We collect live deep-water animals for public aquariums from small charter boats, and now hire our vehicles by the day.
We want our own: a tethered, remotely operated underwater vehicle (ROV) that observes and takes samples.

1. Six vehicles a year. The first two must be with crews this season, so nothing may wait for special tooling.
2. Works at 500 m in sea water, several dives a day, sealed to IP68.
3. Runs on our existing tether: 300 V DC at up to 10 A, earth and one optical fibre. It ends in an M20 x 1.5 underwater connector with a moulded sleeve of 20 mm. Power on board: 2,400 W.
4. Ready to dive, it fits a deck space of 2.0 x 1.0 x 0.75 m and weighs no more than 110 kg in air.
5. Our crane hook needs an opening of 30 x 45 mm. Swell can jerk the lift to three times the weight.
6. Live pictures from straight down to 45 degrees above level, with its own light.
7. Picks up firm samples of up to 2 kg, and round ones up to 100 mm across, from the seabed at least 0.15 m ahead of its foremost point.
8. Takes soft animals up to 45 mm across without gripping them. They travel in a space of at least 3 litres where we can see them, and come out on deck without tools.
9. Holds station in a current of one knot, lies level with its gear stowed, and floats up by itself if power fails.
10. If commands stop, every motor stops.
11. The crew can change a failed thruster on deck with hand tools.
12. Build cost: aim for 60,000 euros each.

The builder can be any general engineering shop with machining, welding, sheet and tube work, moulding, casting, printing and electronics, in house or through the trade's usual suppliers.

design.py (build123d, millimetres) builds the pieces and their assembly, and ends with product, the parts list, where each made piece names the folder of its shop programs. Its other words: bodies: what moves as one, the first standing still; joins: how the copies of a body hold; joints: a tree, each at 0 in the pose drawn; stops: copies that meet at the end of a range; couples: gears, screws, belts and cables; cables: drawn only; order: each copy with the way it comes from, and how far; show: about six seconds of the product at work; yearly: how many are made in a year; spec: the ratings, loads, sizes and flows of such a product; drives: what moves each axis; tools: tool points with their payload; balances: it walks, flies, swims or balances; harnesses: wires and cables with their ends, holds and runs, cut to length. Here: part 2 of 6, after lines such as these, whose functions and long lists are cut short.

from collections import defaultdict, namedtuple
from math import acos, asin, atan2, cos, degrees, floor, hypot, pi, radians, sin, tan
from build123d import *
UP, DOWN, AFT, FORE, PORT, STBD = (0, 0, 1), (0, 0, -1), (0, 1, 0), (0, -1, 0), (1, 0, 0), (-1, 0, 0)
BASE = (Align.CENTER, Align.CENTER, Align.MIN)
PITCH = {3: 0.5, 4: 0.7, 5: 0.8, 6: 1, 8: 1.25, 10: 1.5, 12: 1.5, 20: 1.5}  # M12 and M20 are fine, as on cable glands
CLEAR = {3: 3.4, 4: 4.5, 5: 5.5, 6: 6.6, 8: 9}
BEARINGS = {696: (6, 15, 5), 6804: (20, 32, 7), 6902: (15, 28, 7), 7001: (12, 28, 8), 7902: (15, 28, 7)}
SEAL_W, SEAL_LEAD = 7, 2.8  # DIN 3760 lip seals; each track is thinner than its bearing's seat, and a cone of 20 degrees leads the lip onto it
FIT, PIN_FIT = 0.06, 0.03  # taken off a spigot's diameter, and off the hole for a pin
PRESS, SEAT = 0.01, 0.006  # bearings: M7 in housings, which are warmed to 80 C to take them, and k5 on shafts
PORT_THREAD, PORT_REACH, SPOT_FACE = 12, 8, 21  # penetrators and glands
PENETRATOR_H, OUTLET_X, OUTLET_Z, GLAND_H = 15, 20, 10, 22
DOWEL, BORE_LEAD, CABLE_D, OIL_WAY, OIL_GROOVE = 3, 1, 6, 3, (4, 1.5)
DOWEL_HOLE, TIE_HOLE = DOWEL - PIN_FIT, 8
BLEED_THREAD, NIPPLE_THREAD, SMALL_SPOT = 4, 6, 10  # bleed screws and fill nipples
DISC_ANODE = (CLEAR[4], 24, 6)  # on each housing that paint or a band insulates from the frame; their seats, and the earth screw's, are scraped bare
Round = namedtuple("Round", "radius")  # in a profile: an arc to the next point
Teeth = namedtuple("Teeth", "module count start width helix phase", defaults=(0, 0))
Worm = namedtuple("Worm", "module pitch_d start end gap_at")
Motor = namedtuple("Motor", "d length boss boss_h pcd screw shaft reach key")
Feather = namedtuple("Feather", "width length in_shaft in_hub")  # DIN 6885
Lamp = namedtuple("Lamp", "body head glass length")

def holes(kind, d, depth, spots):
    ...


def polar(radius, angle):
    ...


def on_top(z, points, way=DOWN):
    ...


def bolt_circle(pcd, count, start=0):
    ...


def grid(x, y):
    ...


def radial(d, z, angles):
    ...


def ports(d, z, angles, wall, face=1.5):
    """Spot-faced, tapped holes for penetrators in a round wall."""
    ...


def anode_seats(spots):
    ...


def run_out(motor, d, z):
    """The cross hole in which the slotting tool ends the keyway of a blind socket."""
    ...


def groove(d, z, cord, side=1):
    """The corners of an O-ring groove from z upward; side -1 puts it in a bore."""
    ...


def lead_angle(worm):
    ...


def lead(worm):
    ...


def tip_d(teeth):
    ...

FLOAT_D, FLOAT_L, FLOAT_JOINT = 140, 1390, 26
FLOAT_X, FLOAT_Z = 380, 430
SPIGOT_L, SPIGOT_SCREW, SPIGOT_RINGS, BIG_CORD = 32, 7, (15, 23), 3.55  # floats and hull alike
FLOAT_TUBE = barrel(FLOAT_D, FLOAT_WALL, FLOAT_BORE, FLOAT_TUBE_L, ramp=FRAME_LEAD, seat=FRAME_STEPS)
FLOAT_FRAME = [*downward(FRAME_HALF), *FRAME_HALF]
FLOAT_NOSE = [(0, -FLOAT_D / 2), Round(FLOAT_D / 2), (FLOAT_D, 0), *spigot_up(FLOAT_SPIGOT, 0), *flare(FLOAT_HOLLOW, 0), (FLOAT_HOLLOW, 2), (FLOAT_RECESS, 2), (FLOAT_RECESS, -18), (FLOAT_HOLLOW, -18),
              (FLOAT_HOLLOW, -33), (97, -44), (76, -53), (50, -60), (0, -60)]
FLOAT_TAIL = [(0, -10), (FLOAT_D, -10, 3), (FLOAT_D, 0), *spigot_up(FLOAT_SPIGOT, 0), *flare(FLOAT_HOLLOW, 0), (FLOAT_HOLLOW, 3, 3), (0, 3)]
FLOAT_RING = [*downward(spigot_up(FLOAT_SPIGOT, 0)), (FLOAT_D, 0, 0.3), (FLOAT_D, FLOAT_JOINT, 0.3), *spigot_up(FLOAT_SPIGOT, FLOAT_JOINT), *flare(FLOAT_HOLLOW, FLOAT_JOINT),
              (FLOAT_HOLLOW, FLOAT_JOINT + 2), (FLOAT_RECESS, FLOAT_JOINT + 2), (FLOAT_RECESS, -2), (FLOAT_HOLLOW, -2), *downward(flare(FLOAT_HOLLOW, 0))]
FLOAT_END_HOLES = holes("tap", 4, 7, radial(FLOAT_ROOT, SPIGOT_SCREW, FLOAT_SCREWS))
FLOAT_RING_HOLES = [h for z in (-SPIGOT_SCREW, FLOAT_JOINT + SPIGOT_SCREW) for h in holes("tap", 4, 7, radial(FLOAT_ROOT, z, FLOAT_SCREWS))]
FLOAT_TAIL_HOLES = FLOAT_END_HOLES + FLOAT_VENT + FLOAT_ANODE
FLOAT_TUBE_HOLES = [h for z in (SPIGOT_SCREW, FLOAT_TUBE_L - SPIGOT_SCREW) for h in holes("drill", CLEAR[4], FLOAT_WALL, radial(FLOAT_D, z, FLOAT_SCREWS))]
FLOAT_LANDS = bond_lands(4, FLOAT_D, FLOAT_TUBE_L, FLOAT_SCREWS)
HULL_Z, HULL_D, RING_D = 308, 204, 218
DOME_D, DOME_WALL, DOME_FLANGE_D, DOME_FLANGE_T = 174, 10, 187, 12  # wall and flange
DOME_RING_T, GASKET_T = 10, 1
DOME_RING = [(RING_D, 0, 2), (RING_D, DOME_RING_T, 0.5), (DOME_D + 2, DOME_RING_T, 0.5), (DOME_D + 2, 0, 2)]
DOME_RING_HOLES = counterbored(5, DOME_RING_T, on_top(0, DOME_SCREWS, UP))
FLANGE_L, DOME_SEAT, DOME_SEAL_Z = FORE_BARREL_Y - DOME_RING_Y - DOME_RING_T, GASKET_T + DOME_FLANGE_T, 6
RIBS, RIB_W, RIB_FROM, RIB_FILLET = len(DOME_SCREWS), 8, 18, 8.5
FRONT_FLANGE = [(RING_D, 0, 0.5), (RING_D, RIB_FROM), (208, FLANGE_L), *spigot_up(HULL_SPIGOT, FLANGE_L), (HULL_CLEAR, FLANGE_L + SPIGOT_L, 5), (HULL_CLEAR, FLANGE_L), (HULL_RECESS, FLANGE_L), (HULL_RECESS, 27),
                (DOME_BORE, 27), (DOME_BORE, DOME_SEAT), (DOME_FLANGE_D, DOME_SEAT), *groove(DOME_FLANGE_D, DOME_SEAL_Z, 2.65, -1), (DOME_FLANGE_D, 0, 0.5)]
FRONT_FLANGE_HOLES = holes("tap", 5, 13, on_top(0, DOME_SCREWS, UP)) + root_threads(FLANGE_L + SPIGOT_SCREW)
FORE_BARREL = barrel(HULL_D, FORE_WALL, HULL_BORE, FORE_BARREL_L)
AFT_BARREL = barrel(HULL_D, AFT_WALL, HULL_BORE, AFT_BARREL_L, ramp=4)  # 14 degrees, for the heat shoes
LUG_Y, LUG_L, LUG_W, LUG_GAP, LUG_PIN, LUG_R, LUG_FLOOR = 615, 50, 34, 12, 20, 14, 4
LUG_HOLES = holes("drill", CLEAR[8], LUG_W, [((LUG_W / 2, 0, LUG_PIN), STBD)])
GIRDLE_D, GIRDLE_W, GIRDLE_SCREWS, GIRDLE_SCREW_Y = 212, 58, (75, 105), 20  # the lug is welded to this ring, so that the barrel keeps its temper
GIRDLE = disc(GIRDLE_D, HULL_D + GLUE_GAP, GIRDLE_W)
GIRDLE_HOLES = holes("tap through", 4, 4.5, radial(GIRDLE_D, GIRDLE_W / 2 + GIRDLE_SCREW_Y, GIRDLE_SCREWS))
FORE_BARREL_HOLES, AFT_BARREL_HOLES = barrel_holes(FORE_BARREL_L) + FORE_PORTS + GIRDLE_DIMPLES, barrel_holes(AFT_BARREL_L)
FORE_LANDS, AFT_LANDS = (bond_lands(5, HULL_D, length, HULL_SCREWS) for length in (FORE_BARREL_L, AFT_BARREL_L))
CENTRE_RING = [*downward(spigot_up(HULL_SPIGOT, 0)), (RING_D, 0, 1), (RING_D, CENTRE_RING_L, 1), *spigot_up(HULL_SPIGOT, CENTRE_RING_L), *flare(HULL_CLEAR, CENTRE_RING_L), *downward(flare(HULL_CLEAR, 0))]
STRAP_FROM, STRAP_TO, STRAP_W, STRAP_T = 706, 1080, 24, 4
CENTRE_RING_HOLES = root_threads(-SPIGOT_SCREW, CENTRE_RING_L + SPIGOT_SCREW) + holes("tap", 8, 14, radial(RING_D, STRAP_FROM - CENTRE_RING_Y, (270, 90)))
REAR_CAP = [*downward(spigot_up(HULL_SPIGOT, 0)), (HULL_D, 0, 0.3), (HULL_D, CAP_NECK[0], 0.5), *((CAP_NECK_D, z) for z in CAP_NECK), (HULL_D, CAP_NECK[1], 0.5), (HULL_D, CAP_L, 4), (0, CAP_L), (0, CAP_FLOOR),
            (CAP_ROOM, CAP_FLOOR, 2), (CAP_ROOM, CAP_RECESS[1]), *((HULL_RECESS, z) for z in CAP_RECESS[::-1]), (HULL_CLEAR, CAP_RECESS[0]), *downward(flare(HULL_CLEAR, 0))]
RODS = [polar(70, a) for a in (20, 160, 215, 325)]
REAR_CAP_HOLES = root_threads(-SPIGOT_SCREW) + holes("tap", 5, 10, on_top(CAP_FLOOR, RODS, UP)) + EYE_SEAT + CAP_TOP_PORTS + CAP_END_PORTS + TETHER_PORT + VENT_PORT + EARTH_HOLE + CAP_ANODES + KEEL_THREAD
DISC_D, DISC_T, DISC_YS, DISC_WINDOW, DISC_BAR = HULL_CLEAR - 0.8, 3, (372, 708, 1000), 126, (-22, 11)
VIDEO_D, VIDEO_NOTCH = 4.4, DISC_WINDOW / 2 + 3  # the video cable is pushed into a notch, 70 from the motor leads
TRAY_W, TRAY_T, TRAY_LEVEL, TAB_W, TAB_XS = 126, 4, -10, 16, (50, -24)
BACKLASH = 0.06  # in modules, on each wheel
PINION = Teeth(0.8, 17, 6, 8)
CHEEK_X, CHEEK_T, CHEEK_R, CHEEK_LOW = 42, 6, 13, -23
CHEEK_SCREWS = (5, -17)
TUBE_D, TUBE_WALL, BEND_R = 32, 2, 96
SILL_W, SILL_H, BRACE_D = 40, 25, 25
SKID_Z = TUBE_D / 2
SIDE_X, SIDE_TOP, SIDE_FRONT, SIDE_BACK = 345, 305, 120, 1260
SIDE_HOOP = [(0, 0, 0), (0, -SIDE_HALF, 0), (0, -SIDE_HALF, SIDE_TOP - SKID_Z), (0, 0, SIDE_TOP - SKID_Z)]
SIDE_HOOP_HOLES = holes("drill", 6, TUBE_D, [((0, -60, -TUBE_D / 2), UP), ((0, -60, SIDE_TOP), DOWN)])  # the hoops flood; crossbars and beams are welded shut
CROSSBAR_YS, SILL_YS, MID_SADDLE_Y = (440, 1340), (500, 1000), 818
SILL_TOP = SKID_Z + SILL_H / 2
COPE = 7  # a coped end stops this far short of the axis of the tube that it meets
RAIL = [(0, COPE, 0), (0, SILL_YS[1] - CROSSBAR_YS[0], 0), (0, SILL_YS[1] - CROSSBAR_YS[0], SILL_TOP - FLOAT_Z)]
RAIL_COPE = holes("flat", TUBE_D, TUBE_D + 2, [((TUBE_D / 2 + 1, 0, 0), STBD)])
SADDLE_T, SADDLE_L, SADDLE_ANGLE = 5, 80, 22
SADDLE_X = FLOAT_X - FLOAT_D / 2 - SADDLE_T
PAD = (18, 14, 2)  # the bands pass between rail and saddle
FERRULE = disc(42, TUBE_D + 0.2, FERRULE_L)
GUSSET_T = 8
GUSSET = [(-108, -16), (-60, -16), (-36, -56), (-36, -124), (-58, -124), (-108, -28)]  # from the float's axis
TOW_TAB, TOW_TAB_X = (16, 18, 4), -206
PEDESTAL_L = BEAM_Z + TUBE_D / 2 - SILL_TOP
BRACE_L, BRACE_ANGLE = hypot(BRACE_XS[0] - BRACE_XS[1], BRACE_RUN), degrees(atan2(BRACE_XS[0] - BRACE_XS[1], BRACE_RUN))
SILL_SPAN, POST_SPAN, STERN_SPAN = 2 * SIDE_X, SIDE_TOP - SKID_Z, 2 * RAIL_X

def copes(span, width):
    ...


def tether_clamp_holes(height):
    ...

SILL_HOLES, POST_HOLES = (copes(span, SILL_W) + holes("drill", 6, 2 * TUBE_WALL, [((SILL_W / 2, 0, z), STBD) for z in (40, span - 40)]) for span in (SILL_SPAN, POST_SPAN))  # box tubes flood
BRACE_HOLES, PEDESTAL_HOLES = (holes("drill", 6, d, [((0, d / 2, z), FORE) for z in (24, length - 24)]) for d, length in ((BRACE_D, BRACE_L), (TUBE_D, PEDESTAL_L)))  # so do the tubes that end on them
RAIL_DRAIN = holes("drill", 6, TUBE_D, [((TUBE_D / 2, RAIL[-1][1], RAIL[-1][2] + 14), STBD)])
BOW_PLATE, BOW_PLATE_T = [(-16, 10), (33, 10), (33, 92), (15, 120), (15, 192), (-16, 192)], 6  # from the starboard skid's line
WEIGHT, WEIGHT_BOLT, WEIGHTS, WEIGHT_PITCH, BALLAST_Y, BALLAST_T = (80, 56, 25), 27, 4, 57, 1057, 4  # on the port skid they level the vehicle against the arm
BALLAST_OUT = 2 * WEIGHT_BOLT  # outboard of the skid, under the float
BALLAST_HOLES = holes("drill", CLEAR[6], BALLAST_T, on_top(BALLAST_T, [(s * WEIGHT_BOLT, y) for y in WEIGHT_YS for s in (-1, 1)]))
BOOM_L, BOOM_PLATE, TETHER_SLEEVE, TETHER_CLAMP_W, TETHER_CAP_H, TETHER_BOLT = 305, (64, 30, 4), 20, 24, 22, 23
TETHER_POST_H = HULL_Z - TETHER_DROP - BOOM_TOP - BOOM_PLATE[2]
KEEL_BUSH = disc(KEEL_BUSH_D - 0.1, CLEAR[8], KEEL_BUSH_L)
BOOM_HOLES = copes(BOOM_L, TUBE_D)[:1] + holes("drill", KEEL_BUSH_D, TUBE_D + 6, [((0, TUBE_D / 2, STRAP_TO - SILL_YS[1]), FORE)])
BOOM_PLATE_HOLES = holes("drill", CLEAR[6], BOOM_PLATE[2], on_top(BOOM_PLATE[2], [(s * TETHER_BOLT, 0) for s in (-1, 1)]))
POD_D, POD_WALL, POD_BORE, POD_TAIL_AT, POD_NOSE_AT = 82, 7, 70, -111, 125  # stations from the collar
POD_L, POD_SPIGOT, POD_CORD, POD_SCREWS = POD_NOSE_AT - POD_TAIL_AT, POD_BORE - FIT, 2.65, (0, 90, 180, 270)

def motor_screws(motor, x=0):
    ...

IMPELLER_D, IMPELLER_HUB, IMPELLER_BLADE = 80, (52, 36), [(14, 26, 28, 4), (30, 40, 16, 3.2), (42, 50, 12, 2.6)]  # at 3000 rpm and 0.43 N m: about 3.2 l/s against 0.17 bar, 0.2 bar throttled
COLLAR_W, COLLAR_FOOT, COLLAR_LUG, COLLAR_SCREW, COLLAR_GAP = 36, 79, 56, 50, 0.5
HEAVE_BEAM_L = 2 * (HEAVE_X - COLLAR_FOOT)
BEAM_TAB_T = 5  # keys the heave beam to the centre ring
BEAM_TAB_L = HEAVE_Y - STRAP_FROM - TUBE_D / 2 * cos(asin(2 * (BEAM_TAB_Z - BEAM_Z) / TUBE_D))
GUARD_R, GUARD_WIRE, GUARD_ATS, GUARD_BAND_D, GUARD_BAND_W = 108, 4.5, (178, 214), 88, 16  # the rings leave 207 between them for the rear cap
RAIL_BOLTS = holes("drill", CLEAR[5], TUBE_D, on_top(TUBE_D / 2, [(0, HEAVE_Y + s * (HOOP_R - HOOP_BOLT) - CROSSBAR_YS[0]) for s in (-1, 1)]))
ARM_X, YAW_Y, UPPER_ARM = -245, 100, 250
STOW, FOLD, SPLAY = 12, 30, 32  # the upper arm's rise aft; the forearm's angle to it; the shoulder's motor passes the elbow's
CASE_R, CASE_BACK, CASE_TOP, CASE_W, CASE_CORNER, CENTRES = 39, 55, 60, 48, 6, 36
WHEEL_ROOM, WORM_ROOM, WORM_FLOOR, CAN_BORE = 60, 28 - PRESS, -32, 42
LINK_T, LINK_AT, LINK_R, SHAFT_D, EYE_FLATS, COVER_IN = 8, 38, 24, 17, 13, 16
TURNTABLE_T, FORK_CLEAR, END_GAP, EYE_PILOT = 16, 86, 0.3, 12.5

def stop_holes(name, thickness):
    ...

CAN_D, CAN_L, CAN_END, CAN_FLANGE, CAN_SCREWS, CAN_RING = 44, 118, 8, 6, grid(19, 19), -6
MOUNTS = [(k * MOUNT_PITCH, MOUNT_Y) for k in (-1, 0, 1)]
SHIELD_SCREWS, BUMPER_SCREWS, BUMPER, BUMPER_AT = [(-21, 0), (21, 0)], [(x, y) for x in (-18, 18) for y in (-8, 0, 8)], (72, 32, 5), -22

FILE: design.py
WHEEL_BORE = holes("bore", WHEEL_ROOM, CASE_W, on_top(CASE_W / 2, [(0, 0)]))
ARM_BASE_T = 12
FOOT_Z = SKID_Z + ARM_BASE_T / 2
FOOT_TOP = FOOT_Z + ARM_BASE_T
YAW_Z = FOOT_TOP + CASE_W / 2
ARM_Z = YAW_Z + LINK_AT + TURNTABLE_T + FORK_CLEAR
SKID_SIDE, SILL_FACE = TUBE_D / 2 - SIDE_X - ARM_X, SILL_YS[0] - SILL_W / 2 - YAW_Y  # from the yaw axis, as are base and foot
ARM_BASE = [(SKID_SIDE, 190), (44, 190), (44, 290), (-40, SILL_FACE), (SKID_SIDE, SILL_FACE)]
ARM_FOOT = [(-62, -38), (-40, -38), (-40, 20), (-20, 40), (20, 40), (40, 20), (40, -12), (117, -12), (117, 34), (36, 96), (44, 288), (-54, 288), (-54, 110), (-62, 60)]
BOLT_SQUARE_AT, BOLT_WINDOW = (-5, 240), 56
ARM_BOLTS = [(BOLT_SQUARE_AT[0] + x, BOLT_SQUARE_AT[1] + y) for x, y in grid(35, 35)]  # four M8 on a 70 square: the arm comes off with its box
BOX, BOX_ROOM, BOX_OFF, LID_T, LID_SCREWS = (60, 96, 64), (40, 72, 54), (85, -28), 5, [(x, y) for x in (-25, 25) for y in (-41, 0, 41)]
BOX_SCREWS = [(x, 40 + y) for x, y in grid(24, 12)]
SHELF_TIES, FOOT_TIES, PLATE_TIE = [(147, 82), (147, 104), (63, 74), (81, 74)], [(28, 130), (29, 160)], (146, 21)
FOOT_ANODE = anode_seats(on_top(ARM_BASE_T, [(2, 150)]))
ARM_BASE_HOLES = holes("tap through", 8, ARM_BASE_T, on_top(ARM_BASE_T, ARM_BOLTS))
ARM_FOOT_HOLES = [h for size, spots in ((8, ARM_BOLTS), (6, [(-y, x) for x, y in MOUNTS]), (5, [(BOX_OFF[0] + x, BOX_OFF[1] + y) for x, y in BOX_SCREWS]))
                  for h in holes("drill", CLEAR[size], ARM_BASE_T, on_top(ARM_BASE_T, spots))] + holes("drill", TIE_HOLE, ARM_BASE_T, on_top(ARM_BASE_T, FOOT_TIES)) + FOOT_ANODE
POST_Y, SHELF_Z, SHELF_T = 420, 218, 8
SHELF = [(-12, -28), (22, -28), (64, 44), (156, 50), (156, 124), (112, 124), (-12, 30)]  # from the post
BLADDER_AT, BLADDER_D, BLADDER_L, BLADDER_SCREWS = (132, 36), 60, 140, (26, 76)
SHELF_HOLES = holes("drill", TIE_HOLE, SHELF_T, on_top(SHELF_T, SHELF_TIES)) + holes("drill", CLEAR[5], SHELF_T, on_top(SHELF_T, [(BLADDER_AT[0], BLADDER_AT[1] + y) for y in BLADDER_SCREWS]))
FORK_SCREW, TURNTABLE_SCREW = 14, 8
FORK_DOWEL, FORK_DOWEL_AT = (5, 16), 18  # two take the shoulder's torque from each fork, with 45 MPa of shear at its peak; they are pressed into the turntable, and the fork slides onto them


def turntable_sides(off):
    return [((x, y, TURNTABLE_T / 2), (0, -y / LINK_AT, 0)) for x, y in grid(off, LINK_AT)]


def fork_foot(off):
    return on_top(LINK_T, [(FORK_CLEAR + TURNTABLE_T / 2, s * off) for s in (-1, 1)])


TURNTABLE_HOLES = holes("tap", 6, 14, turntable_sides(TURNTABLE_SCREW))
TURNTABLE_DOWELS = holes("ream", FORK_DOWEL[0] - PIN_FIT, FORK_DOWEL[1] - LINK_T + 2, turntable_sides(FORK_DOWEL_AT))
SHOULDER_FORK_HOLES = holes("drill", CLEAR[6], LINK_T, fork_foot(TURNTABLE_SCREW)) + holes("ream", FORK_DOWEL[0] + PIN_FIT, LINK_T, fork_foot(FORK_DOWEL_AT)) + stop_holes("shoulder", LINK_T)
UPPER_PLATE = [(-55, 15), (58, 12), (165, 12), (206, 42), (UPPER_ARM + 38, 42), (UPPER_ARM + 38, 62), (20, 85), (-65, 32)]  # from the shoulder, y toward the motors
LEAD_AT, LEAD_ROW, LEAD_WINDOW = UPPER_ARM - CASE_BACK - CAN_L - OUTLET_Z, (CENTRES - 16, CENTRES, CENTRES + 16), 14  # hand, elbow and shoulder leads
CABLE_GUARD, CABLE_GUARD_T, GUARD_LIFT, GUARD_SCREWS = [(62, 2), (126, 36), (126, 52), (62, 68)], 5, 40, [(90, 44), (116, 44)]
LEAD_MOUTH = 4.5  # the leads are pushed in sideways
CABLE_GUARD_HOLES = holes("drill", CLEAR[4], CABLE_GUARD_T, on_top(CABLE_GUARD_T, GUARD_SCREWS))
UPPER_PLATE_HOLES = (holes("tap through", 4, LINK_T, on_top(LINK_T, GUARD_SCREWS)) + holes("drill", TIE_HOLE, LINK_T, on_top(LINK_T, [PLATE_TIE]))
                     + holes("drill", CLEAR[6], LINK_T, on_top(LINK_T, [p for x, y in MOUNTS for p in (polar(hypot(x, y), degrees(atan2(y, x)) + SPLAY), (UPPER_ARM + x, y))])))
SHIELD, SHIELD_T = [(-36, -34), (6, -34), (36, 24), (36, 56), (10, 56), (-36, -4)], 4
SHIELD_HOLES = holes("drill", CLEAR[5], SHIELD_T, on_top(SHIELD_T, [(z, x) for x, z in SHIELD_SCREWS]))
# The ports are staggered, 30 apart: each elbow swings past its neighbours as it is screwed in.
BOX_TOP_PORTS = holes("tap through", PORT_THREAD, 15, [((x, BOX[1] / 2, z), FORE) for x, z in ((11, -15), (-11, -35))])
BOX_BLEED = holes("tap through", BLEED_THREAD, 13, [((-11, BOX[1] / 2, -12), FORE)])
BOX_SIDE_PORTS = holes("tap through", PORT_THREAD, 12, [((BOX[0] / 2, y, z), STBD) for y, z in ((22, -11), (0, -31), (-22, -11))])
LID_HOLES = holes("drill", CLEAR[4], LID_T, on_top(LID_T, LID_SCREWS))
ARM_DRIVER, ARM_DRIVER_EAR = (34, 50, 9), 29
ARM_SOCKETS = {"Micro-Fit 2x2": (0, 17, 7.2, 8.6, 6)} | {f"JST PH {pins}": (0, y, 2 * pins + 2, 4.7, 4) for y, pins in ((4, 12), (-7, 6), (-18, 7))}  # trunk, hand, elbow, shoulder
LID_THREADS = holes("tap", 4, 12, on_top(0, LID_SCREWS))
BOX_MOUNTS = holes("tap", 5, 10, [((x, -BOX[1] / 2, -y), AFT) for x, y in BOX_SCREWS])
DRIVER_THREADS = holes("tap", 3, 6, on_top(-BOX_ROOM[2], [(0, s * ARM_DRIVER_EAR) for s in (-1, 1)]))
BOX_HOLES = LID_THREADS + BOX_MOUNTS + DRIVER_THREADS + BOX_TOP_PORTS + BOX_SIDE_PORTS + BOX_BLEED

# ---------------------------------------------------------------- arm: forearm and hand, inside
FOREARM_AT, WRIST_AT, PALM_AT = 68, 210, 241  # from the elbow
FOREARM_D, FOREARM_BORE, WRIST_FLANGE, FOREARM_FLAT = 96, 90, 112, 17
FOREARM_L, WRIST_SPIGOT, WRIST_PLATE_T, WRIST_RING = WRIST_AT - FOREARM_AT, 14, 5, -8
WRIST_PLATE_AT = WRIST_AT - WRIST_SPIGOT - WRIST_PLATE_T
FOREARM = [(0, 0), (FOREARM_D, 0, 2), (FOREARM_D, FOREARM_L - 10), (WRIST_FLANGE, FOREARM_L - 10, 1), (WRIST_FLANGE, FOREARM_L, 0.5), (FOREARM_BORE, FOREARM_L, 1),
           (FOREARM_BORE, WRIST_PLATE_AT - FOREARM_AT), (88, WRIST_PLATE_AT - FOREARM_AT), (88, 38), (72, 38), (72, 21), (0, 21)]
WRIST_SCREWS, WRIST_DOWEL = bolt_circle(103, 6), (-41, 0)
FOREARM_PORTS = ports(FOREARM_D, 29.5, (270, 205), 12)
FOREARM_HOLES = (holes("tap through", 4, 10, on_top(FOREARM_L, WRIST_SCREWS)) + FOREARM_PORTS
                 + holes("tap", 6, 14, [((x, y, FOREARM_FLAT / 2), (-x / LINK_AT, 0, 0)) for x, y in grid(LINK_AT, FORK_SCREW)]))
FORK_ANODE = holes("tap through", 4, LINK_T, on_top(0, [(48, 0)], UP))
FORK_PLATE_HOLES = holes("drill", CLEAR[6], LINK_T, on_top(LINK_T, [(FOREARM_AT + FOREARM_FLAT / 2, s * FORK_SCREW) for s in (-1, 1)])) + stop_holes("elbow", LINK_T) + FORK_ANODE
HAND_MOTOR, MOTOR_FLAT = Motor(28, 83, 16, 2, 22, 3, 6, 16, Feather(2, 8, 1.2, 1)), 5.5  # keyed for the jaw's worm, with 75 MPa on the flank; flatted for a pinion
WRIST_TEETH = Teeth(0.8, 56, 0, 7)
WRIST_CENTRES = PINION.module * (PINION.count + WRIST_TEETH.count) / 2
WRIST_PLATE = [(0, 0), (FOREARM_BORE - FIT, 0, 0.3), (FOREARM_BORE - FIT, WRIST_PLATE_T, 0.3), (0, WRIST_PLATE_T)]
HAND_SCREWS = motor_screws(HAND_MOTOR) + motor_screws(HAND_MOTOR, WRIST_CENTRES)
WRIST_PLATE_HOLES = (holes("drill", CLEAR[3], WRIST_PLATE_T, on_top(WRIST_PLATE_T, HAND_SCREWS)) + holes("flat", 6, 2, on_top(WRIST_PLATE_T, HAND_SCREWS))
                     + holes("drill", 8, WRIST_PLATE_T, on_top(0, [(0, 0), (WRIST_CENTRES, 0)], UP)) + holes("flat", HAND_MOTOR.boss + 0.1, 2.1, on_top(0, [(0, 0), (WRIST_CENTRES, 0)], UP))
                     + holes("ream", DOWEL_HOLE, WRIST_PLATE_T, on_top(WRIST_PLATE_T, [WRIST_DOWEL])) + holes("drill", 8, WRIST_PLATE_T, on_top(0, [(0, 28), (0, -28)], UP)))  # the last two pass oil
WRIST_BEARINGS, WRIST_SEAL = (2, 12), 22
WRIST_HOUSING = [(FOREARM_BORE - FIT, -WRIST_SPIGOT, 0.8), *groove(FOREARM_BORE - FIT, WRIST_RING, 2), (FOREARM_BORE - FIT, 0), (WRIST_FLANGE, 0, 0.5), (WRIST_FLANGE, 7, 0.8), (64, 7), (64, 30, 2),
                 (35, 30, 0.8), (35, WRIST_SEAL), (32 - PRESS, WRIST_SEAL, 0.5), (32 - PRESS, 12), (26, 12), (26, 9), (32 - PRESS, 9), (32 - PRESS, 2, 0.5), (76, 2), (76, -WRIST_SPIGOT, 0.3)]
WRIST_HOUSING_HOLES = holes("drill", CLEAR[4], 7, on_top(7, WRIST_SCREWS)) + holes("drill", DOWEL + 0.1, 5.5, on_top(-WRIST_SPIGOT, [WRIST_DOWEL], UP))
SPINDLE_AT, SPINDLE_L, SPINDLE_CLIP, SPINDLE_TRACK, PALM_BORE, PALM_SEAT = 203, 50, 26, 19.9, 18, 12
SPINDLE_SEAT = BEARINGS[6804][0] + 2 * SEAT  # m5, since a hollow bronze spindle gives more than a steel shaft
PALM_PIN, PALM_PIN_X, PALM_PIN_Z = (4, 32), 9.5, 6  # two pins lie half in the palm and half in the spindle: they turn the hand, and bear 50 MPa as 1000 N push it off
THRUST_WASHER, THRUST_SEAT, BACK_WASHER = (12.2, 24, 1.5), 1.3, (10.2, 20, 1.5)  # either side of the worm's collar: they take its 1000 N at most, shutting and opening
SPINDLE = [(tip_d(WRIST_TEETH), 0), (tip_d(WRIST_TEETH), 7), (23, 7), (23, 9), (SPINDLE_SEAT, 9), (SPINDLE_SEAT, SPINDLE_CLIP), (19, SPINDLE_CLIP), (19, SPINDLE_CLIP + 1.3), (SPINDLE_TRACK, SPINDLE_CLIP + 1.3),
           (SPINDLE_TRACK, SPINDLE_L - PALM_SEAT - SEAL_LEAD), (PALM_BORE - PIN_FIT, SPINDLE_L - PALM_SEAT), (PALM_BORE - PIN_FIT, SPINDLE_L, 0.5),
           (12, SPINDLE_L, 0.3), (12, THRUST_SEAT, 0.8), (THRUST_WASHER[1] + 0.2, THRUST_SEAT), (THRUST_WASHER[1] + 0.2, 0)]
SPINDLE_GROOVES = holes("flat", PALM_PIN[0], PALM_BORE, [((s * PALM_PIN_X, PALM_BORE / 2, SPINDLE_L - PALM_SEAT + PALM_PIN_Z), FORE) for s in (1, -1)])
JAW_X, JAW_PIVOT, JAW_OPEN, JAW_WORM_AT = 17, 31, 48, WRIST_AT - WRIST_SPIGOT + 0.5
JAW_WORM = Worm(1, 9.8, 67, 84, PALM_AT + JAW_PIVOT - JAW_WORM_AT + pi / 4)
JAW_TEETH = Teeth(1, 24, -5, 10, lead_angle(JAW_WORM), 3.75)
JAW_RINGS = (44, 50)
JAW_WORM_CHAMFER = 2.4  # to below the root at both ends, so that the thread runs out with no feather edge
JAW_WORM_BLANK = [(0, 12), (6.03, 12), (6.03, 0, 0.3), (10, 0, 0.3), (10, 1.1), (20, 1.1, 0.3), (20, 6.3, 0.3), (11.95, 6.3), *(p for z in JAW_RINGS for p in groove(11.95, z, 1.5)), (11.95, 60), (7, 60), (7, JAW_WORM.start),
                  (11.8, JAW_WORM.start + JAW_WORM_CHAMFER), (11.8, JAW_WORM.end - JAW_WORM_CHAMFER), (7, JAW_WORM.end), (0, JAW_WORM.end)]
JAW_WORM_HOLES = run_out(HAND_MOTOR, 12, 9.5)
JAW_HUB = (6.05, 20, JAW_TEETH.width)
# The fingers are bowed and their toothed pads hook inward: they open to 127, and close past the middle of any round thing up to 113 across, a stone of 2 kg.
FINGER_T, FINGER_HUB, FINGER_HOLLOW, FINGER_PINS = 5, 11, 57, [(7, 0), (65, 3.5), (78.5, -9.5)]
FINGER = [(0, -8), (30, 1), (58, 2.5), (78, -15.5), (85, -15.5), (85, -8), (64, 13), (28, 13), (0, 10)]
FINGER_PAD = [(FINGER_HOLLOW, 2), (78, -16.8), (85, -16.8), (85, -8), (65, 12)]
PAD_NOTCHES, PAD_NOTCH_R, PAD_NOTCH_DEEP, PAD_NOTCH_PITCH = 4, 2.5, 1.4, 5.5
JAW_WHEEL_HOLES = holes("ream", DOWEL_HOLE, 10, on_top(5, FINGER_PINS[:1]))
FINGER_HOLES, FINGER_PAD_HOLES = holes("ream", DOWEL_HOLE, FINGER_T, on_top(FINGER_T, FINGER_PINS)), holes("ream", DOWEL_HOLE, 10, on_top(10, FINGER_PINS[1:]))
PALM, PALM_SLOT, PALM_HUB = (56, 34, 42), 20.4, 16
PALM_PINS = holes("ream", PALM_PIN[0] - PIN_FIT, PALM[1], [((s * PALM_PIN_X, PALM[1] / 2, PALM_PIN_Z), FORE) for s in (1, -1)])
PALM_HOLES = (holes("bore", PALM_BORE, PALM_SEAT, on_top(0, [(0, 0)], UP)) + holes("drill", 13, PALM_HUB, on_top(0, [(0, 0)], UP)) + PALM_PINS
              + holes("ream", 6 - PIN_FIT, PALM[1], [((s * JAW_X, PALM[1] / 2, JAW_PIVOT), FORE) for s in (1, -1)]))

# ---------------------------------------------------------------- lamps
BOW_LAMP, SIDE_LAMP = Lamp(44, 62, 46, 90), Lamp(54, 78, 56, 112)
GLASS_T, LAMP_THREAD_L, LAMP_ROOM, LAMP_FLAT, LAMP_SCREWS = 8, 14, 28, 2, (20, 44)
CLAMP_W, CLAMP_L, CLAMP_H, CLAMP_SCREW = 16, 60, 27, 23
CLAMP_XS, LAMP_OFFSET, LAMP_PLATE_T, LAMP_ARM_T = (-250, 248, 138), 17, 5, 8
BAR_TIE_XS = (-97, -87, -30, 83)
CLAMP_HOLES = holes("drill", CLEAR[5], CLAMP_H, [((s * CLAMP_SCREW, CLAMP_H, 0), FORE) for s in (-1, 1)])
CLAMP_THREADS, LAMP_ARM_THREADS = (holes("tap through", 5, t, on_top(t, [(s * CLAMP_SCREW, 0) for s in (-1, 1)])) for t in (LAMP_PLATE_T, LAMP_ARM_T))
LAMP_PLATE_HOLES = CLAMP_THREADS + holes("drill", CLEAR[4], LAMP_PLATE_T, on_top(LAMP_PLATE_T, [(z - sum(LAMP_SCREWS) / 2, LAMP_OFFSET) for z in LAMP_SCREWS]))
SIDE_CLAMP_Y, SIDE_LAMP_AT, SIDE_LAMP_TOE = 226, (-19, -150), 10
SIDE_LAMP_SCREWS = [(SIDE_LAMP_AT[0] + z * sin(radians(SIDE_LAMP_TOE)), SIDE_LAMP_AT[1] - z * cos(radians(SIDE_LAMP_TOE))) for z in LAMP_SCREWS]
LAMP_ARM_HOLES = LAMP_ARM_THREADS + holes("drill", CLEAR[4], LAMP_ARM_T, on_top(LAMP_ARM_T, SIDE_LAMP_SCREWS))
LAMP_ARM = [(-31, 10), (-31, -12), (-24, -40), (-30, -204), (16, -204), (27, -186), (7, -150), (14, -40), (31, -12), (31, 10)]  # the ear inboard of the lamp is cut back for the open jaws


def lamp_body(lamp):
    neck, thread, seat = lamp.length - LAMP_THREAD_L, lamp.head - 6, lamp.length - GLASS_T
    return [(lamp.body, 0, 1), (lamp.body, neck - 14), (lamp.head, neck - 6), (lamp.head, neck), (thread - 2, neck), (thread - 2, neck + 3), (thread, neck + 3), (thread, lamp.length, 0.8), (lamp.glass, lamp.length, 0.4),
            *groove(lamp.glass, seat + 2, 2, -1), (lamp.glass, seat), (lamp.glass - 8, seat), (lamp.glass - 8, lamp.length - LAMP_ROOM), (10, lamp.length - LAMP_ROOM), (10, 0)]


def lamp_holes(lamp):
    return holes("tap", 4, 10, radial(lamp.body - 2 * LAMP_FLAT, LAMP_SCREWS[0], [90]) + radial(lamp.body - 2 * LAMP_FLAT, LAMP_SCREWS[1], [90])) + holes("tap", PORT_THREAD, PORT_REACH + 3, on_top(0, [(0, 0)], UP))


def lamp_anode(lamp):
    """The acetal clamps insulate a lamp from the frame, so it has a zinc disc of its own underneath"""
    z = sum(LAMP_SCREWS) / 2
    return holes("flat", DISC_ANODE[1] + 1, LAMP_FLAT, radial(lamp.body, z, [270])) + anode_seats(radial(lamp.body - 2 * LAMP_FLAT, z, [270]))


def bezel(lamp):
    thread = lamp.head - 6
    return [(lamp.head, -13.5, 0.5), (lamp.head, 5, 1.5), (lamp.glass - 6, 5, 2.5), (lamp.glass - 6, 0), (thread + 1, 0), (thread + 1, -3), (thread, -3), (thread, -13.5)]


# ---------------------------------------------------------------- suction sampler and basket
DECK_T = 4
DECK_TOP = SILL_TOP + DECK_T
CANISTER_X, CANISTER_Y, CANISTER_D, CANISTER_WALL, CANISTER_L, CANISTER_FLOOR = 226, 565, 160, 5, 232, 6
CANISTER_BORE, CANISTER_MOUTH, CANISTER_LEAD = CANISTER_D - 2 * CANISTER_WALL, 152.2, 3.5  # ISO 3601-2: a lead-in of 17 degrees, wider than the lid's O-ring, its edges polished round
CANISTER = [(CANISTER_D, 0), (CANISTER_D, CANISTER_L), (CANISTER_MOUTH, CANISTER_L), (CANISTER_BORE, CANISTER_L - CANISTER_LEAD), (CANISTER_BORE, 0)]
CANISTER_SPIGOT = CANISTER_BORE - 0.4
HOSE_D, HOSE_ROOT, HOSE_BORE, HOSE_RIB = 76, 70, 63, 11
TIE_RADIUS = 90
CANISTER_FOOT = 2 * TIE_RADIUS - 5.4  # nests against the three tie rods; with its lid lifted, the canister slides out to port through the side hoop
BASE_T = 10
CANISTER_BASE = [(0, 0), (CANISTER_FOOT, 0, 0.5), (CANISTER_FOOT, CANISTER_FLOOR), (CANISTER_SPIGOT, CANISTER_FLOOR), (CANISTER_SPIGOT, BASE_T, 0.5), (0, BASE_T)]
LID_H, LID_RING, LID_SPIGOT = 10, -8, 12
CANISTER_LID = [(CANISTER_SPIGOT, -LID_SPIGOT, 1), *groove(CANISTER_SPIGOT, LID_RING, BIG_CORD), (CANISTER_SPIGOT, 0), (2 * TIE_RADIUS + 14, 0, 0.5), (2 * TIE_RADIUS + 14, LID_H, 1), (HOSE_BORE, LID_H),
                (HOSE_BORE, LID_H + 28), (HOSE_BORE + 2, LID_H + 28), (HOSE_BORE + 2, LID_H + 31), (HOSE_BORE - 2, LID_H + 40), (55, LID_H + 40, 1), (55, -LID_SPIGOT, 3)]
TIE_RODS, TIE_ROD_L = [polar(TIE_RADIUS, a) for a in (90, 180, 270)], 275
CANISTER_LID_HOLES = holes("drill", CLEAR[5], LID_H, on_top(LID_H, TIE_RODS))
LID_Z = DECK_TOP + CANISTER_FLOOR + CANISTER_L
PUMP_ANGLE, PUMP_OFF, DUCT_D, DUCT_WALL, DUCT_FROM, DUCT_L = 125, 335, 70, 3, 65, 17
PUMP_Z = DECK_TOP + COLLAR_FOOT
DUCT_AT = COLLAR_FOOT - CANISTER_FLOOR
SCREEN_AT, SCREEN_T, SCREEN_SLOT, SCREEN_PITCH, SCREEN_SLOTS, SCREEN_RISE = 49, 4, (44, 4), (50, 6.5), (2, 16), 52  # a wall across the canister; its bars run from side to side, and its slots pass the flow at 0.6 m/s; closed up to 109 above the floor, it keeps water round the catch on deck
SCREEN = (105.8, CANISTER_FLOOR + CANISTER_L - BASE_T - LID_SPIGOT - 1)
PUMP_GASKET, GASKET_GAP = (62, 78, 5), 3.5  # the duct butts on it
SHROUD_FROM, SHROUD_TO, SHROUD_BORE = POD_NOSE_AT - GUARD_BAND_W, PUMP_OFF - DUCT_FROM - DUCT_L - GASKET_GAP, IMPELLER_D + 1.2  # centred on the pod itself
SHROUD = [(GUARD_BAND_D, SHROUD_FROM), (GUARD_BAND_D, 222), (PUMP_GASKET[1], SHROUD_TO), (DUCT_D - 2 * DUCT_WALL, SHROUD_TO), (SHROUD_BORE, 214), (SHROUD_BORE, POD_NOSE_AT + 10),
          (POD_D + 0.3, POD_NOSE_AT + 7), (POD_D + 0.3, SHROUD_FROM, 0.5)]
SHROUD_WINDOW, SHROUD_WINDOW_AT = (46, 44), 156  # four outlets
SHROUD_HOLES = holes("drill", CLEAR[4], 4, radial(GUARD_BAND_D, POD_NOSE_AT - SPIGOT_SCREW, POD_SCREWS))
DECK = [(-100, -265), (96, -265), (96, 70), (10, 104), (-170, 322), (-236, 276), (-100, 40)]  # from the canister's axis
MESH_T, MESH_PITCH, MESH_WEB, MESH_EDGE, WALL_H, RIM_ROD = 1, 21, 1.8, 5, 120, 6
BASKET = [(40, 174), (322, 282), (322, 462), (145, 462)]
BASKET_NOSE, BASKET_SCREWS = 150, [(160, 330), (296, 330), (176, 440), (296, 440)]
SCOOP, SCOOP_T = [(36, 170), (165, 80), (205, 0), (277, 0), (326, 140), (326, 296), (44, 189)], 1.5
LACING, LACE_D = [((66, 174), (316, 270), 19), ((52, 166), (164, 88), 10), ((310, 256), (310, 126), 10)], 3  # rows of holes in the scoop: from, to, count
BASKET_WALLS = {"Outer wall": ((BASKET[1][0], BASKET_NOSE), BASKET[2]), "Back wall": (BASKET[2], BASKET[3]), "Inner wall": (BASKET[3], BASKET[0])}
RIM_Z = DECK_TOP + MESH_T + WALL_H + RIM_ROD / 2
RIM = [(x - BASKET[0][0], y - BASKET[0][1], 0) for x, y in ((BASKET[1][0], BASKET_NOSE), BASKET[2], BASKET[3], BASKET[0], (BASKET[1][0] - RIM_ROD, 244))]
SCOOP_ROD, SCOOP_STAY_AT, SCOOP_STAY_ANGLE = 4, (44, 188), -17
SCOOP_DROP = RIM_Z + RIM_ROD / 2 - DECK_TOP
SCOOP_STAY = [(0, 0, 0), (44, 0, 0), (250, 0, -SCOOP_DROP), (272, 0, -SCOOP_DROP)]
ANODE = (50, 24, 12)
ANODE_HOLES = holes("drill", CLEAR[6], DECK_T, on_top(DECK_T, [polar(r, PUMP_ANGLE) for r in (180, 260)]))
DECK_HOLES = (holes("tap through", 5, DECK_T, on_top(DECK_T, TIE_RODS)) + holes("tap through", 4, DECK_T, on_top(DECK_T, [(x - CANISTER_X, y - CANISTER_Y) for x, y in BASKET_SCREWS])))
HOSE_CREST, HOSE_KNEE, HOSE_DROP, HOSE_TIP = Vector(283, 478, 555), Vector(239, 20, 495), Vector(372, -256, 450), Vector(166, -220, 120)
HOSE_RUN, NOZZLE_RUN = (HOSE_KNEE - HOSE_CREST).normalized(), (HOSE_TIP - HOSE_DROP).normalized()
COUPLING_AT, COUPLING_L, SLEEVE_AT, SLEEVE_L, SLEEVE_D, SLEEVE_LAPS = 62, 60, 108, 186, 82, (30, 70)
SLEEVE_WALL = (SLEEVE_D - HOSE_D) / 2
COUPLING = [(82, 0, 1), (82, 8), (88, 8, 1), (88, 28, 1), (82, 28), (82, COUPLING_L, 1), (HOSE_D + 0.2, COUPLING_L, 0.8), (HOSE_D + 0.2, 0, 0.8)]
RISER = [Vector(CANISTER_X, CANISTER_Y, LID_Z + LID_H), Vector(CANISTER_X, CANISTER_Y, 598), HOSE_CREST, HOSE_CREST + HOSE_RUN * COUPLING_AT]
MAIN_HOSE = [RISER[-1], HOSE_KNEE, Vector(310, -88, 466), HOSE_DROP, HOSE_DROP + NOZZLE_RUN * (SLEEVE_AT + SLEEVE_LAPS[0])]
NOZZLE = [HOSE_DROP + NOZZLE_RUN * (SLEEVE_AT + SLEEVE_L - SLEEVE_LAPS[1]), HOSE_TIP]
RISER_BEND, HOSE_BEND = 55, 72
HOSE_VENT = 5  # punched at the riser's crest: the sampler's 6.6 litres of air leave in 20 s at launch, and the pump loses 2% of its flow
REST_YS, REST_SPAN, REST_W, REST_T, REST_BRIDGE, REST_SLOT = (370, 62), 154, 30, 24, 6, 4
TIE_W, TIE_T, FLOAT_TIE_Y, LONG_TIE_Y = 5, 1.2, 36, 290
SLEEVE_TIES = (SLEEVE_LAPS[0] / 2, SLEEVE_L - SLEEVE_LAPS[1], SLEEVE_L - TIE_W)
COUPLING_TIES = (38, 54)

SLEEVE_BLOCK, SLEEVE_BLOCK_AT, SLEEVE_BLOCK_TURN, SLEEVE_STRAP_TURN = (20, 16, 20), 140, 100, 240
NET = [(4, 10, 18, 22), (48, 96, 66, 28), (104, 170, 84, 30), (168, 234, 66, 26), (240, 290, 26, 12)]  # x, y from the basket's corner, width, height
KNOT_D = 40
SPECIMEN_AT = (232, 44)
SPECIMEN = [(0, -6, 60, 100), (14, -16, 116, 150), (45, -10, 142, 144), (85, -6, 126, 128), (112, -4, 76, 78), (122, -4, 16, 17)]  # z, y, width, length


# ================================================================ features that many pieces share
def corners(profile):
    """A turned profile as (radius, z, radius of the arc that arrives there), with its chamfers worked in."""
    points, arc = [], 0
    for item in profile:
        if isinstance(item, Round):
            arc = item.radius
        else:
            points.append((Vector(item[0] / 2, item[1]), item[2] if len(item) > 2 else 0, arc))
            arc = 0
    out = []
    for k, (p, size, arc) in enumerate(points):
        ends = [p + (points[n % len(points)][0] - p).normalized() * size for n in (k - 1, k + 1)] if size else [p]
        out += [(q.X, q.Y, arc) for q in ends]
    return out


def half_section(profile):
    points = corners(profile)
    with BuildSketch(Plane.XZ) as section:
        with BuildLine():
            for a, b in zip(points, points[1:] + points[:1]):
                if b[2]:
                    RadiusArc(a[:2], b[:2], -b[2])
                else:
                    Line(a[:2], b[:2])
        make_face()
    return section.sketch


def drill(table):
    """Cuts a table of holes in the part being built; under a blind thread the core hole runs two pitches on."""
    for h in table:
        with Locations(Plane(h.at, z_dir=h.way)):
            Cylinder(h.d / 2, h.depth, align=BASE, mode=Mode.SUBTRACT)
            if h.kind == "tap":
                Cylinder((h.d - PITCH[h.d]) / 2, h.depth + 2 * PITCH[h.d], align=BASE, mode=Mode.SUBTRACT)


def outline(points, radius):
    with BuildSketch() as shape:
        with BuildLine():
            Polyline(*points, close=True)
        make_face()
        fillet(shape.vertices(), radius)
    return shape.sketch


def centre_line(points, radius):
    """Straights and bends through the corner points; two bends may meet."""
    points = [Vector(p) for p in points]
    with BuildLine() as path:
        last = points[0]
        for a, b, c in zip(points, points[1:], points[2:]):
            come, go = (b - a).normalized(), (c - b).normalized()
            back = radius * tan(radians(come.get_angle(go)) / 2)
            if (b - come * back - last).length > 0.001:
                Line(last, b - come * back)
            last = b + go * back
            TangentArc(b - come * back, last, tangent=come)
        Line(last, points[-1])
    return path.wire()


def round_section(points, d, wall=0):
    with BuildSketch(Plane(points[0], z_dir=Vector(points[1]) - Vector(points[0]))) as section:
        Circle(d / 2)
        if wall:
            Circle(d / 2 - wall, mode=Mode.SUBTRACT)
    return section.sketch


def tube_section(d, wall, z=0):
    return round_section([(0, 0, z), (0, 0, z + 1)], d, wall)


def sill_section(z):
    with BuildSketch(Plane.XY.offset(z)) as section:
        Rectangle(SILL_W, SILL_H)
        Rectangle(SILL_W - 2 * TUBE_WALL, SILL_H - 2 * TUBE_WALL, mode=Mode.SUBTRACT)
    return section.sketch


def shaft_eye():
    """The hole that fits the flats of a joint shaft."""
    with BuildSketch() as eye:
        Circle((SHAFT_D + FIT) / 2)
        Rectangle(2 * SHAFT_D, EYE_FLATS, mode=Mode.INTERSECT)
    return eye.sketch


def pinion_eye():
    """The hole that fits the flatted shaft of a small gear motor."""
    with BuildSketch() as eye:
        Circle((HAND_MOTOR.shaft + FIT / 2) / 2)
        with Locations((MOTOR_FLAT + FIT / 4, 0)):
            Rectangle(HAND_MOTOR.shaft, HAND_MOTOR.shaft, mode=Mode.SUBTRACT)
    return eye.sketch


def keyway(motor):
    """The slot in a socket that takes a motor's key, a D10 sliding fit."""
    with BuildSketch() as slot:
        Rectangle(motor.shaft / 2 + motor.key.in_hub, motor.key.width + FIT / 2, align=(Align.MIN, Align.CENTER))
    return slot.sketch


def mesh_spots(points, pitch, keep=()):
    """Centres of the diamond openings that lie inside a convex outline, clear of its screws."""
    edges = [(Vector(a), (Vector(b) - Vector(a)).normalized()) for a, b in zip(points, points[1:] + points[:1])]
    (x0, x1), (y0, y1) = ((min(v), max(v)) for v in zip(*points))
    reach = int(max(x1 - x0, y1 - y0) / pitch) + 1
    spots = [Vector((x0 + x1 + i * pitch) / 2, (y0 + y1 + j * pitch) / 2) for i in range(-reach, reach) for j in range(-reach, reach) if (i + j) % 2 == 0]
    return [p for p in spots if all(way.cross(p - a).Z > pitch / 2 + MESH_EDGE for a, way in edges) and all((p - Vector(k)).length > pitch / 2 + MESH_EDGE for k in keep)]


def mesh_opening(pitch):
    return pitch * cos(pi / 4) - MESH_WEB


def base_circle(teeth):
    """Its radius, and the pressure angle in the wheel's plane."""
    pressure = atan2(tan(radians(20)), cos(radians(teeth.helix)))
    return (tip_d(teeth) / 2 - teeth.module) * cos(pressure), pressure


def half_tooth(teeth, r):
    """Half the angle that a tooth takes at a radius."""
    base, pressure = base_circle(teeth)
    roll = acos(min(base / r, 1))
    return degrees((pi / 2 - BACKLASH) / teeth.count + tan(pressure) - pressure - tan(roll) + roll)


def toothed(teeth):
    """The room that straight 20 degree involute teeth fill; a tooth stands on +x."""
    count, base, tip = teeth.count, base_circle(teeth)[0], tip_d(teeth) / 2
    root = tip - 2.25 * teeth.module

    def half(r):
        return half_tooth(teeth, r)

    radii = [max(base, root) + (tip - max(base, root)) * f for f in (0, 0.4, 1)]
    edges = []
    for k in range(count):
        at = teeth.phase + 360 * k / count
        for side in (-1, 1):
            edges.append(Edge.make_three_point_arc(*(polar(r, at + side * half(r)) for r in radii)))
            if base > root:
                edges.append(Edge.make_line(polar(root, at + side * half(root)), polar(base, at + side * half(base))))
        edges.append(Edge.make_three_point_arc(*(polar(tip, at + side * half(tip)) for side in (-1, 0, 1))))
        edges.append(Edge.make_three_point_arc(*(polar(root, at + a) for a in (half(root), 180 / count, 360 / count - half(root)))))
    face = Pos(0, 0, teeth.start) * Face(Wire.combine(edges)[0])
    return Solid.extrude(face, (0, 0, teeth.width))


def worm_gap(worm, r):
    """Half the width of the worm's groove at a radius."""
    return lead(worm) / 4 + BACKLASH * worm.module / 2 + (r - worm.pitch_d / 2) * tan(radians(20))


def worm_turns(worm):
    """The groove of a right-handed worm, one solid a turn."""
    root, out, step = worm.pitch_d / 2 - 1.25 * worm.module, worm.pitch_d / 2 + 1.2 * worm.module, lead(worm)
    first = worm.start - step / 2
    section = Face(Wire.make_polygon([(r, 0, s * worm_gap(worm, r)) for r, s in ((root, -1), (out, -1), (out, 1), (root, 1))]))
    turn = Solid.sweep(section, Wire([Edge.make_helix(step, step, worm.pitch_d / 2)]), is_frenet=True)
    return [Pos(0, 0, first + k * step) * Rot(0, 0, 360 * (first - worm.gap_at) / step) * turn for k in range(int((worm.end - worm.start) / step) + 2)]


def strap_shape(r, bump, angle):
    """What a band encloses: a circle, and a saddle of a larger radius over twice the angle about +x."""
    leave = angle + degrees(acos(r / bump))
    with BuildSketch() as shape:
        with BuildLine():
            ThreePointArc(polar(bump, -angle), (bump, 0), polar(bump, angle))
            Line(polar(bump, angle), polar(r, leave))
            ThreePointArc(polar(r, leave), (-r, 0), polar(r, -leave))
            Line(polar(r, -leave), polar(bump, -angle))
        make_face()
    return shape.sketch


def turned(profile, table=()):
    with BuildPart() as piece:
        revolve(half_section(profile), Axis.Z)
        drill(table)
    return piece.part


def gear(profile, teeth, table=()):
    with BuildPart() as wheel:
        revolve(half_section(profile), Axis.Z)
        core = tip_d(teeth) - 5 * teeth.module
        extrude(tube_section(core + 8 * teeth.module, 4 * teeth.module, teeth.start), teeth.width, mode=Mode.SUBTRACT)
        add(toothed(teeth).cut(Solid.make_cylinder(core / 2 - 0.5, teeth.width + 2, Plane.XY.offset(teeth.start - 1))))
        drill(table)
    return wheel.part


def bent(points, radius, d, wall=0, table=()):
    with BuildPart() as piece:
        sweep(round_section(points, d, wall), centre_line(points, radius))
        drill(table)
    return piece.part


def tube(d, wall, length, start=0, table=()):
    with BuildPart() as piece:
        extrude(tube_section(d, wall, start), length)
        drill(table)
    return piece.part


# ================================================================ frame
def make_side_hoop():
    return bent(SIDE_HOOP, BEND_R, TUBE_D, TUBE_WALL, SIDE_HOOP_HOLES)


def make_rail():
    return bent(RAIL, BEND_R, TUBE_D, TUBE_WALL, RAIL_COPE + RAIL_BOLTS + RAIL_DRAIN)


def make_crossbar():
    return tube(TUBE_D, TUBE_WALL, 2 * SADDLE_X)


def make_stern_beam():
    return tube(TUBE_D, TUBE_WALL, STERN_SPAN - 2 * COPE, COPE, copes(STERN_SPAN, TUBE_D))


def make_heave_beam():
    return tube(TUBE_D, TUBE_WALL, HEAVE_BEAM_L)


def make_tether_boom():
    return tube(TUBE_D, TUBE_WALL, BOOM_L - COPE, COPE, BOOM_HOLES)


def make_keel_bush():
    return turned(KEEL_BUSH)


def make_boom_plate():
    with BuildPart() as plate:
        with BuildSketch():
            RectangleRounded(*BOOM_PLATE[:2], 3)
        extrude(amount=BOOM_PLATE[2])
        drill(BOOM_PLATE_HOLES)
    return plate.part


def tether_clamp(height):
    with BuildPart() as clamp:
        with BuildSketch() as side:
            Rectangle(CLAMP_L, height, align=(Align.CENTER, Align.MIN))
            fillet(side.vertices().group_by(Axis.Y)[-1], 2)
            Circle((TETHER_SLEEVE - 1) / 2, mode=Mode.SUBTRACT)  # shut, it squeezes the sleeve by 1
        extrude(amount=TETHER_CLAMP_W / 2, both=True)
        drill(tether_clamp_holes(height))
    return clamp.part


def make_tether_post():
    return tether_clamp(TETHER_POST_H)


def make_tether_cap():
    return tether_clamp(TETHER_CAP_H)


def make_pedestal():
    return tube(TUBE_D, TUBE_WALL, PEDESTAL_L, table=PEDESTAL_HOLES)


def make_sill():
    with BuildPart() as sill:
        extrude(sill_section(COPE + 4), SILL_SPAN - 2 * (COPE + 4))
        drill(SILL_HOLES)
    return sill.part


def make_shelf_post():
    with BuildPart() as post:
        extrude(sill_section(COPE + 4), POST_SPAN - 2 * (COPE + 4))
        drill(POST_HOLES)
    return post.part


def make_brace():
    with BuildPart() as brace:
        extrude(tube_section(BRACE_D, TUBE_WALL, -BRACE_D), BRACE_L + 2 * BRACE_D)
        mitre = (-sin(radians(BRACE_ANGLE)), 0, cos(radians(BRACE_ANGLE)))
        split(bisect_by=Plane((0, 0, 0), z_dir=mitre))
        split(bisect_by=Plane((0, 0, BRACE_L), z_dir=mitre), keep=Keep.BOTTOM)
        drill(BRACE_HOLES)
    return brace.part


def saddle(d, thickness=SADDLE_T, length=SADDLE_L, angle=SADDLE_ANGLE):
    with BuildPart() as shell:
        with BuildSketch(Plane.XZ.rotated((0, 0, -angle))):
            with Locations((d / 2 + thickness / 2, 0)):
                Rectangle(thickness, length)
        revolve(axis=Axis.Z, revolution_arc=2 * angle)
    return shell.part


def make_float_saddle():
    return saddle(FLOAT_D)


def make_hull_saddle():
    return saddle(HULL_D)


def make_saddle_pad():
    with BuildPart() as pad:
        Box(*PAD, align=BASE)
    return pad.part


def make_ferrule():
    return turned(FERRULE)


def make_gusset():
    with BuildPart() as gusset:
        with BuildSketch():
            add(outline(GUSSET, 1))
            Circle(FLOAT_D / 2 + SADDLE_T, mode=Mode.SUBTRACT)
            with Locations((SIDE_X - FLOAT_X, SIDE_TOP - FLOAT_Z)):
                Circle(TUBE_D / 2, mode=Mode.SUBTRACT)
        extrude(amount=GUSSET_T)
    return gusset.part


def make_tow_tab():
    with BuildPart() as tab:
        with BuildSketch() as shape:
            Rectangle(*TOW_TAB[:2])
            fillet(shape.vertices().group_by(Axis.Y)[0], 6)
            Circle(3, mode=Mode.SUBTRACT)
        extrude(amount=TOW_TAB[2])
    return tab.part


def make_deck():
    with BuildPart() as deck:
        with BuildSketch():
            add(outline(DECK, 8))
            Circle(CANISTER_D / 2 - 20, mode=Mode.SUBTRACT)
            with Locations((6, -180)):
                RectangleRounded(130, 80, 10, mode=Mode.SUBTRACT)  # drains the basket
        extrude(amount=DECK_T)
        drill(DECK_HOLES + ANODE_HOLES)
    return deck.part


def make_arm_base():
    return bolted_plate(ARM_BASE, ARM_BASE_HOLES)


def bolted_plate(points, table):
    with BuildPart() as plate:
        with BuildSketch():
            add(outline(points, 6))
            with Locations(BOLT_SQUARE_AT):
                Circle(BOLT_WINDOW / 2, mode=Mode.SUBTRACT)
        extrude(amount=ARM_BASE_T)
        drill(table)
    return plate.part


def make_shelf():
    with BuildPart() as shelf:
        with BuildSketch():
            add(outline(SHELF, 4))
            Rectangle(SILL_H, SILL_W + 0.4, mode=Mode.SUBTRACT)
        extrude(amount=SHELF_T)
        drill(SHELF_HOLES)
    return shelf.part


def make_bow_plate():
    with BuildPart() as plate:
        extrude(outline(BOW_PLATE, 8), BOW_PLATE_T, dir=UP)
    return plate.part


def make_ballast_plate():
    with BuildPart() as plate:
        with BuildSketch():
            with Locations((WEIGHT[0] / 2, 0)):
                RectangleRounded(WEIGHT[0] / 2 + BALLAST_OUT + 10, (WEIGHTS - 1) * WEIGHT_PITCH + 40, 6, align=(Align.MAX, Align.CENTER))
        extrude(amount=BALLAST_T)
        drill(BALLAST_HOLES)
    return plate.part


def make_beam_tab():
    with BuildPart() as tab:
        with BuildSketch():
            Circle(STRAP_W / 2)
            Rectangle(STRAP_W, BEAM_TAB_L, align=(Align.CENTER, Align.MIN))
            Circle(CLEAR[8] / 2, mode=Mode.SUBTRACT)
        extrude(amount=BEAM_TAB_T)
    return tab.part


# ================================================================ floats and hull
def make_float_tube():
    return turned(FLOAT_TUBE, FLOAT_TUBE_HOLES + FLOAT_LANDS)


def make_float_frame():
    return turned(FLOAT_FRAME)


def make_float_ring():
    return turned(FLOAT_RING, FLOAT_RING_HOLES)


def make_float_nose():
    return turned(FLOAT_NOSE, FLOAT_END_HOLES)


def make_float_tail():
    return turned(FLOAT_TAIL, FLOAT_TAIL_HOLES)


def make_dome_ring():
    return turned(DOME_RING, DOME_RING_HOLES)


def make_dome_gasket():
    return tube(DOME_FLANGE_D - 0.5, 5, GASKET_T)


def ribbed_waist():
    """The front flange behind its rim, seen along the hull: a rib stands behind each dome screw."""
    with BuildSketch() as shape:
        Circle(HULL_D / 2)
        with PolarLocations(HULL_D / 2, RIBS):
            Rectangle(RING_D - HULL_D + 2 * RIB_FILLET, RIB_W)
        fillet([v for v in shape.vertices() if hypot(v.X, v.Y) < RING_D / 2], RIB_FILLET)
    return shape.sketch


def make_front_flange():
    with BuildPart() as flange:
        revolve(half_section(FRONT_FLANGE), Axis.Z)
        with BuildSketch(Plane.XY.offset(RIB_FROM + 1)):
            Circle(RING_D / 2 + 1)
            add(ribbed_waist(), mode=Mode.SUBTRACT)
        extrude(amount=FLANGE_L, mode=Mode.SUBTRACT)
        drill(FRONT_FLANGE_HOLES)
    return flange.part


def make_fore_barrel():
    return turned(FORE_BARREL, FORE_BARREL_HOLES + FORE_LANDS)


def make_aft_barrel():
    return turned(AFT_BARREL, AFT_BARREL_HOLES + AFT_LANDS)


def make_centre_ring():
    return turned(CENTRE_RING, CENTRE_RING_HOLES)


def make_rear_cap():
    return turned(REAR_CAP, REAR_CAP_HOLES)


def make_lifting_girdle():
    return turned(GIRDLE, GIRDLE_HOLES)


def make_lifting_lug():
    with BuildPart() as lug:
        with BuildSketch(Plane.YZ) as side:
            Polygon((-LUG_L / 2, -2), (LUG_L / 2, -2), (LUG_L / 2, LUG_PIN + LUG_R), (-LUG_L / 2, LUG_PIN + LUG_R), align=None)
            fillet(side.vertices().group_by(Axis.Y)[-1], LUG_PIN)
        extrude(amount=LUG_W / 2, both=True)
        with BuildSketch(Plane.XZ):
            with Locations((0, -GIRDLE_D / 2)):
                Circle(GIRDLE_D / 2)
            with Locations((0, LUG_FLOOR)):
                Rectangle(LUG_GAP, 2 * LUG_PIN, align=(Align.CENTER, Align.MIN))
        extrude(amount=LUG_L, both=True, mode=Mode.SUBTRACT)
        drill(LUG_HOLES)
    return lug.part


def make_top_strap():
    span = STRAP_TO - STRAP_FROM
    with BuildPart() as strap:
        with BuildSketch():
            SlotCenterToCenter(span, STRAP_W, rotation=90)
            with Locations((0, span / 2), (0, -span / 2)):
                Circle(CLEAR[8] / 2, mode=Mode.SUBTRACT)
        extrude(amount=STRAP_T)
    return strap.part


# ================================================================ chassis and camera
def make_chassis_disc():
    with BuildPart() as plate:
        with BuildSketch():
            Circle(DISC_D / 2)
            Circle(DISC_WINDOW / 2, mode=Mode.SUBTRACT)
            with Locations((0, sum(DISC_BAR) / 2)):
                Rectangle(DISC_WINDOW + 4, DISC_BAR[1] - DISC_BAR[0])
            with Locations([(s * x, TRAY_LEVEL + TRAY_T / 2) for s in (-1, 1) for x in TAB_XS]):
                Rectangle(TAB_W + 0.2, TRAY_T + 0.2, mode=Mode.SUBTRACT)
            with Locations((0, VIDEO_NOTCH)):
                Circle(VIDEO_D / 2, mode=Mode.SUBTRACT)
                Rectangle(0.8 * VIDEO_D, VIDEO_D, align=(Align.CENTER, Align.MAX), mode=Mode.SUBTRACT)
            with Locations(RODS):
                Circle(CLEAR[5] / 2, mode=Mode.SUBTRACT)
            with Locations([(s * (CHEEK_X + CHEEK_T / 2), y) for s in (-1, 1) for y in CHEEK_SCREWS]):
                Circle(CLEAR[3] / 2, mode=Mode.SUBTRACT)
        extrude(amount=DISC_T)
    return plate.part
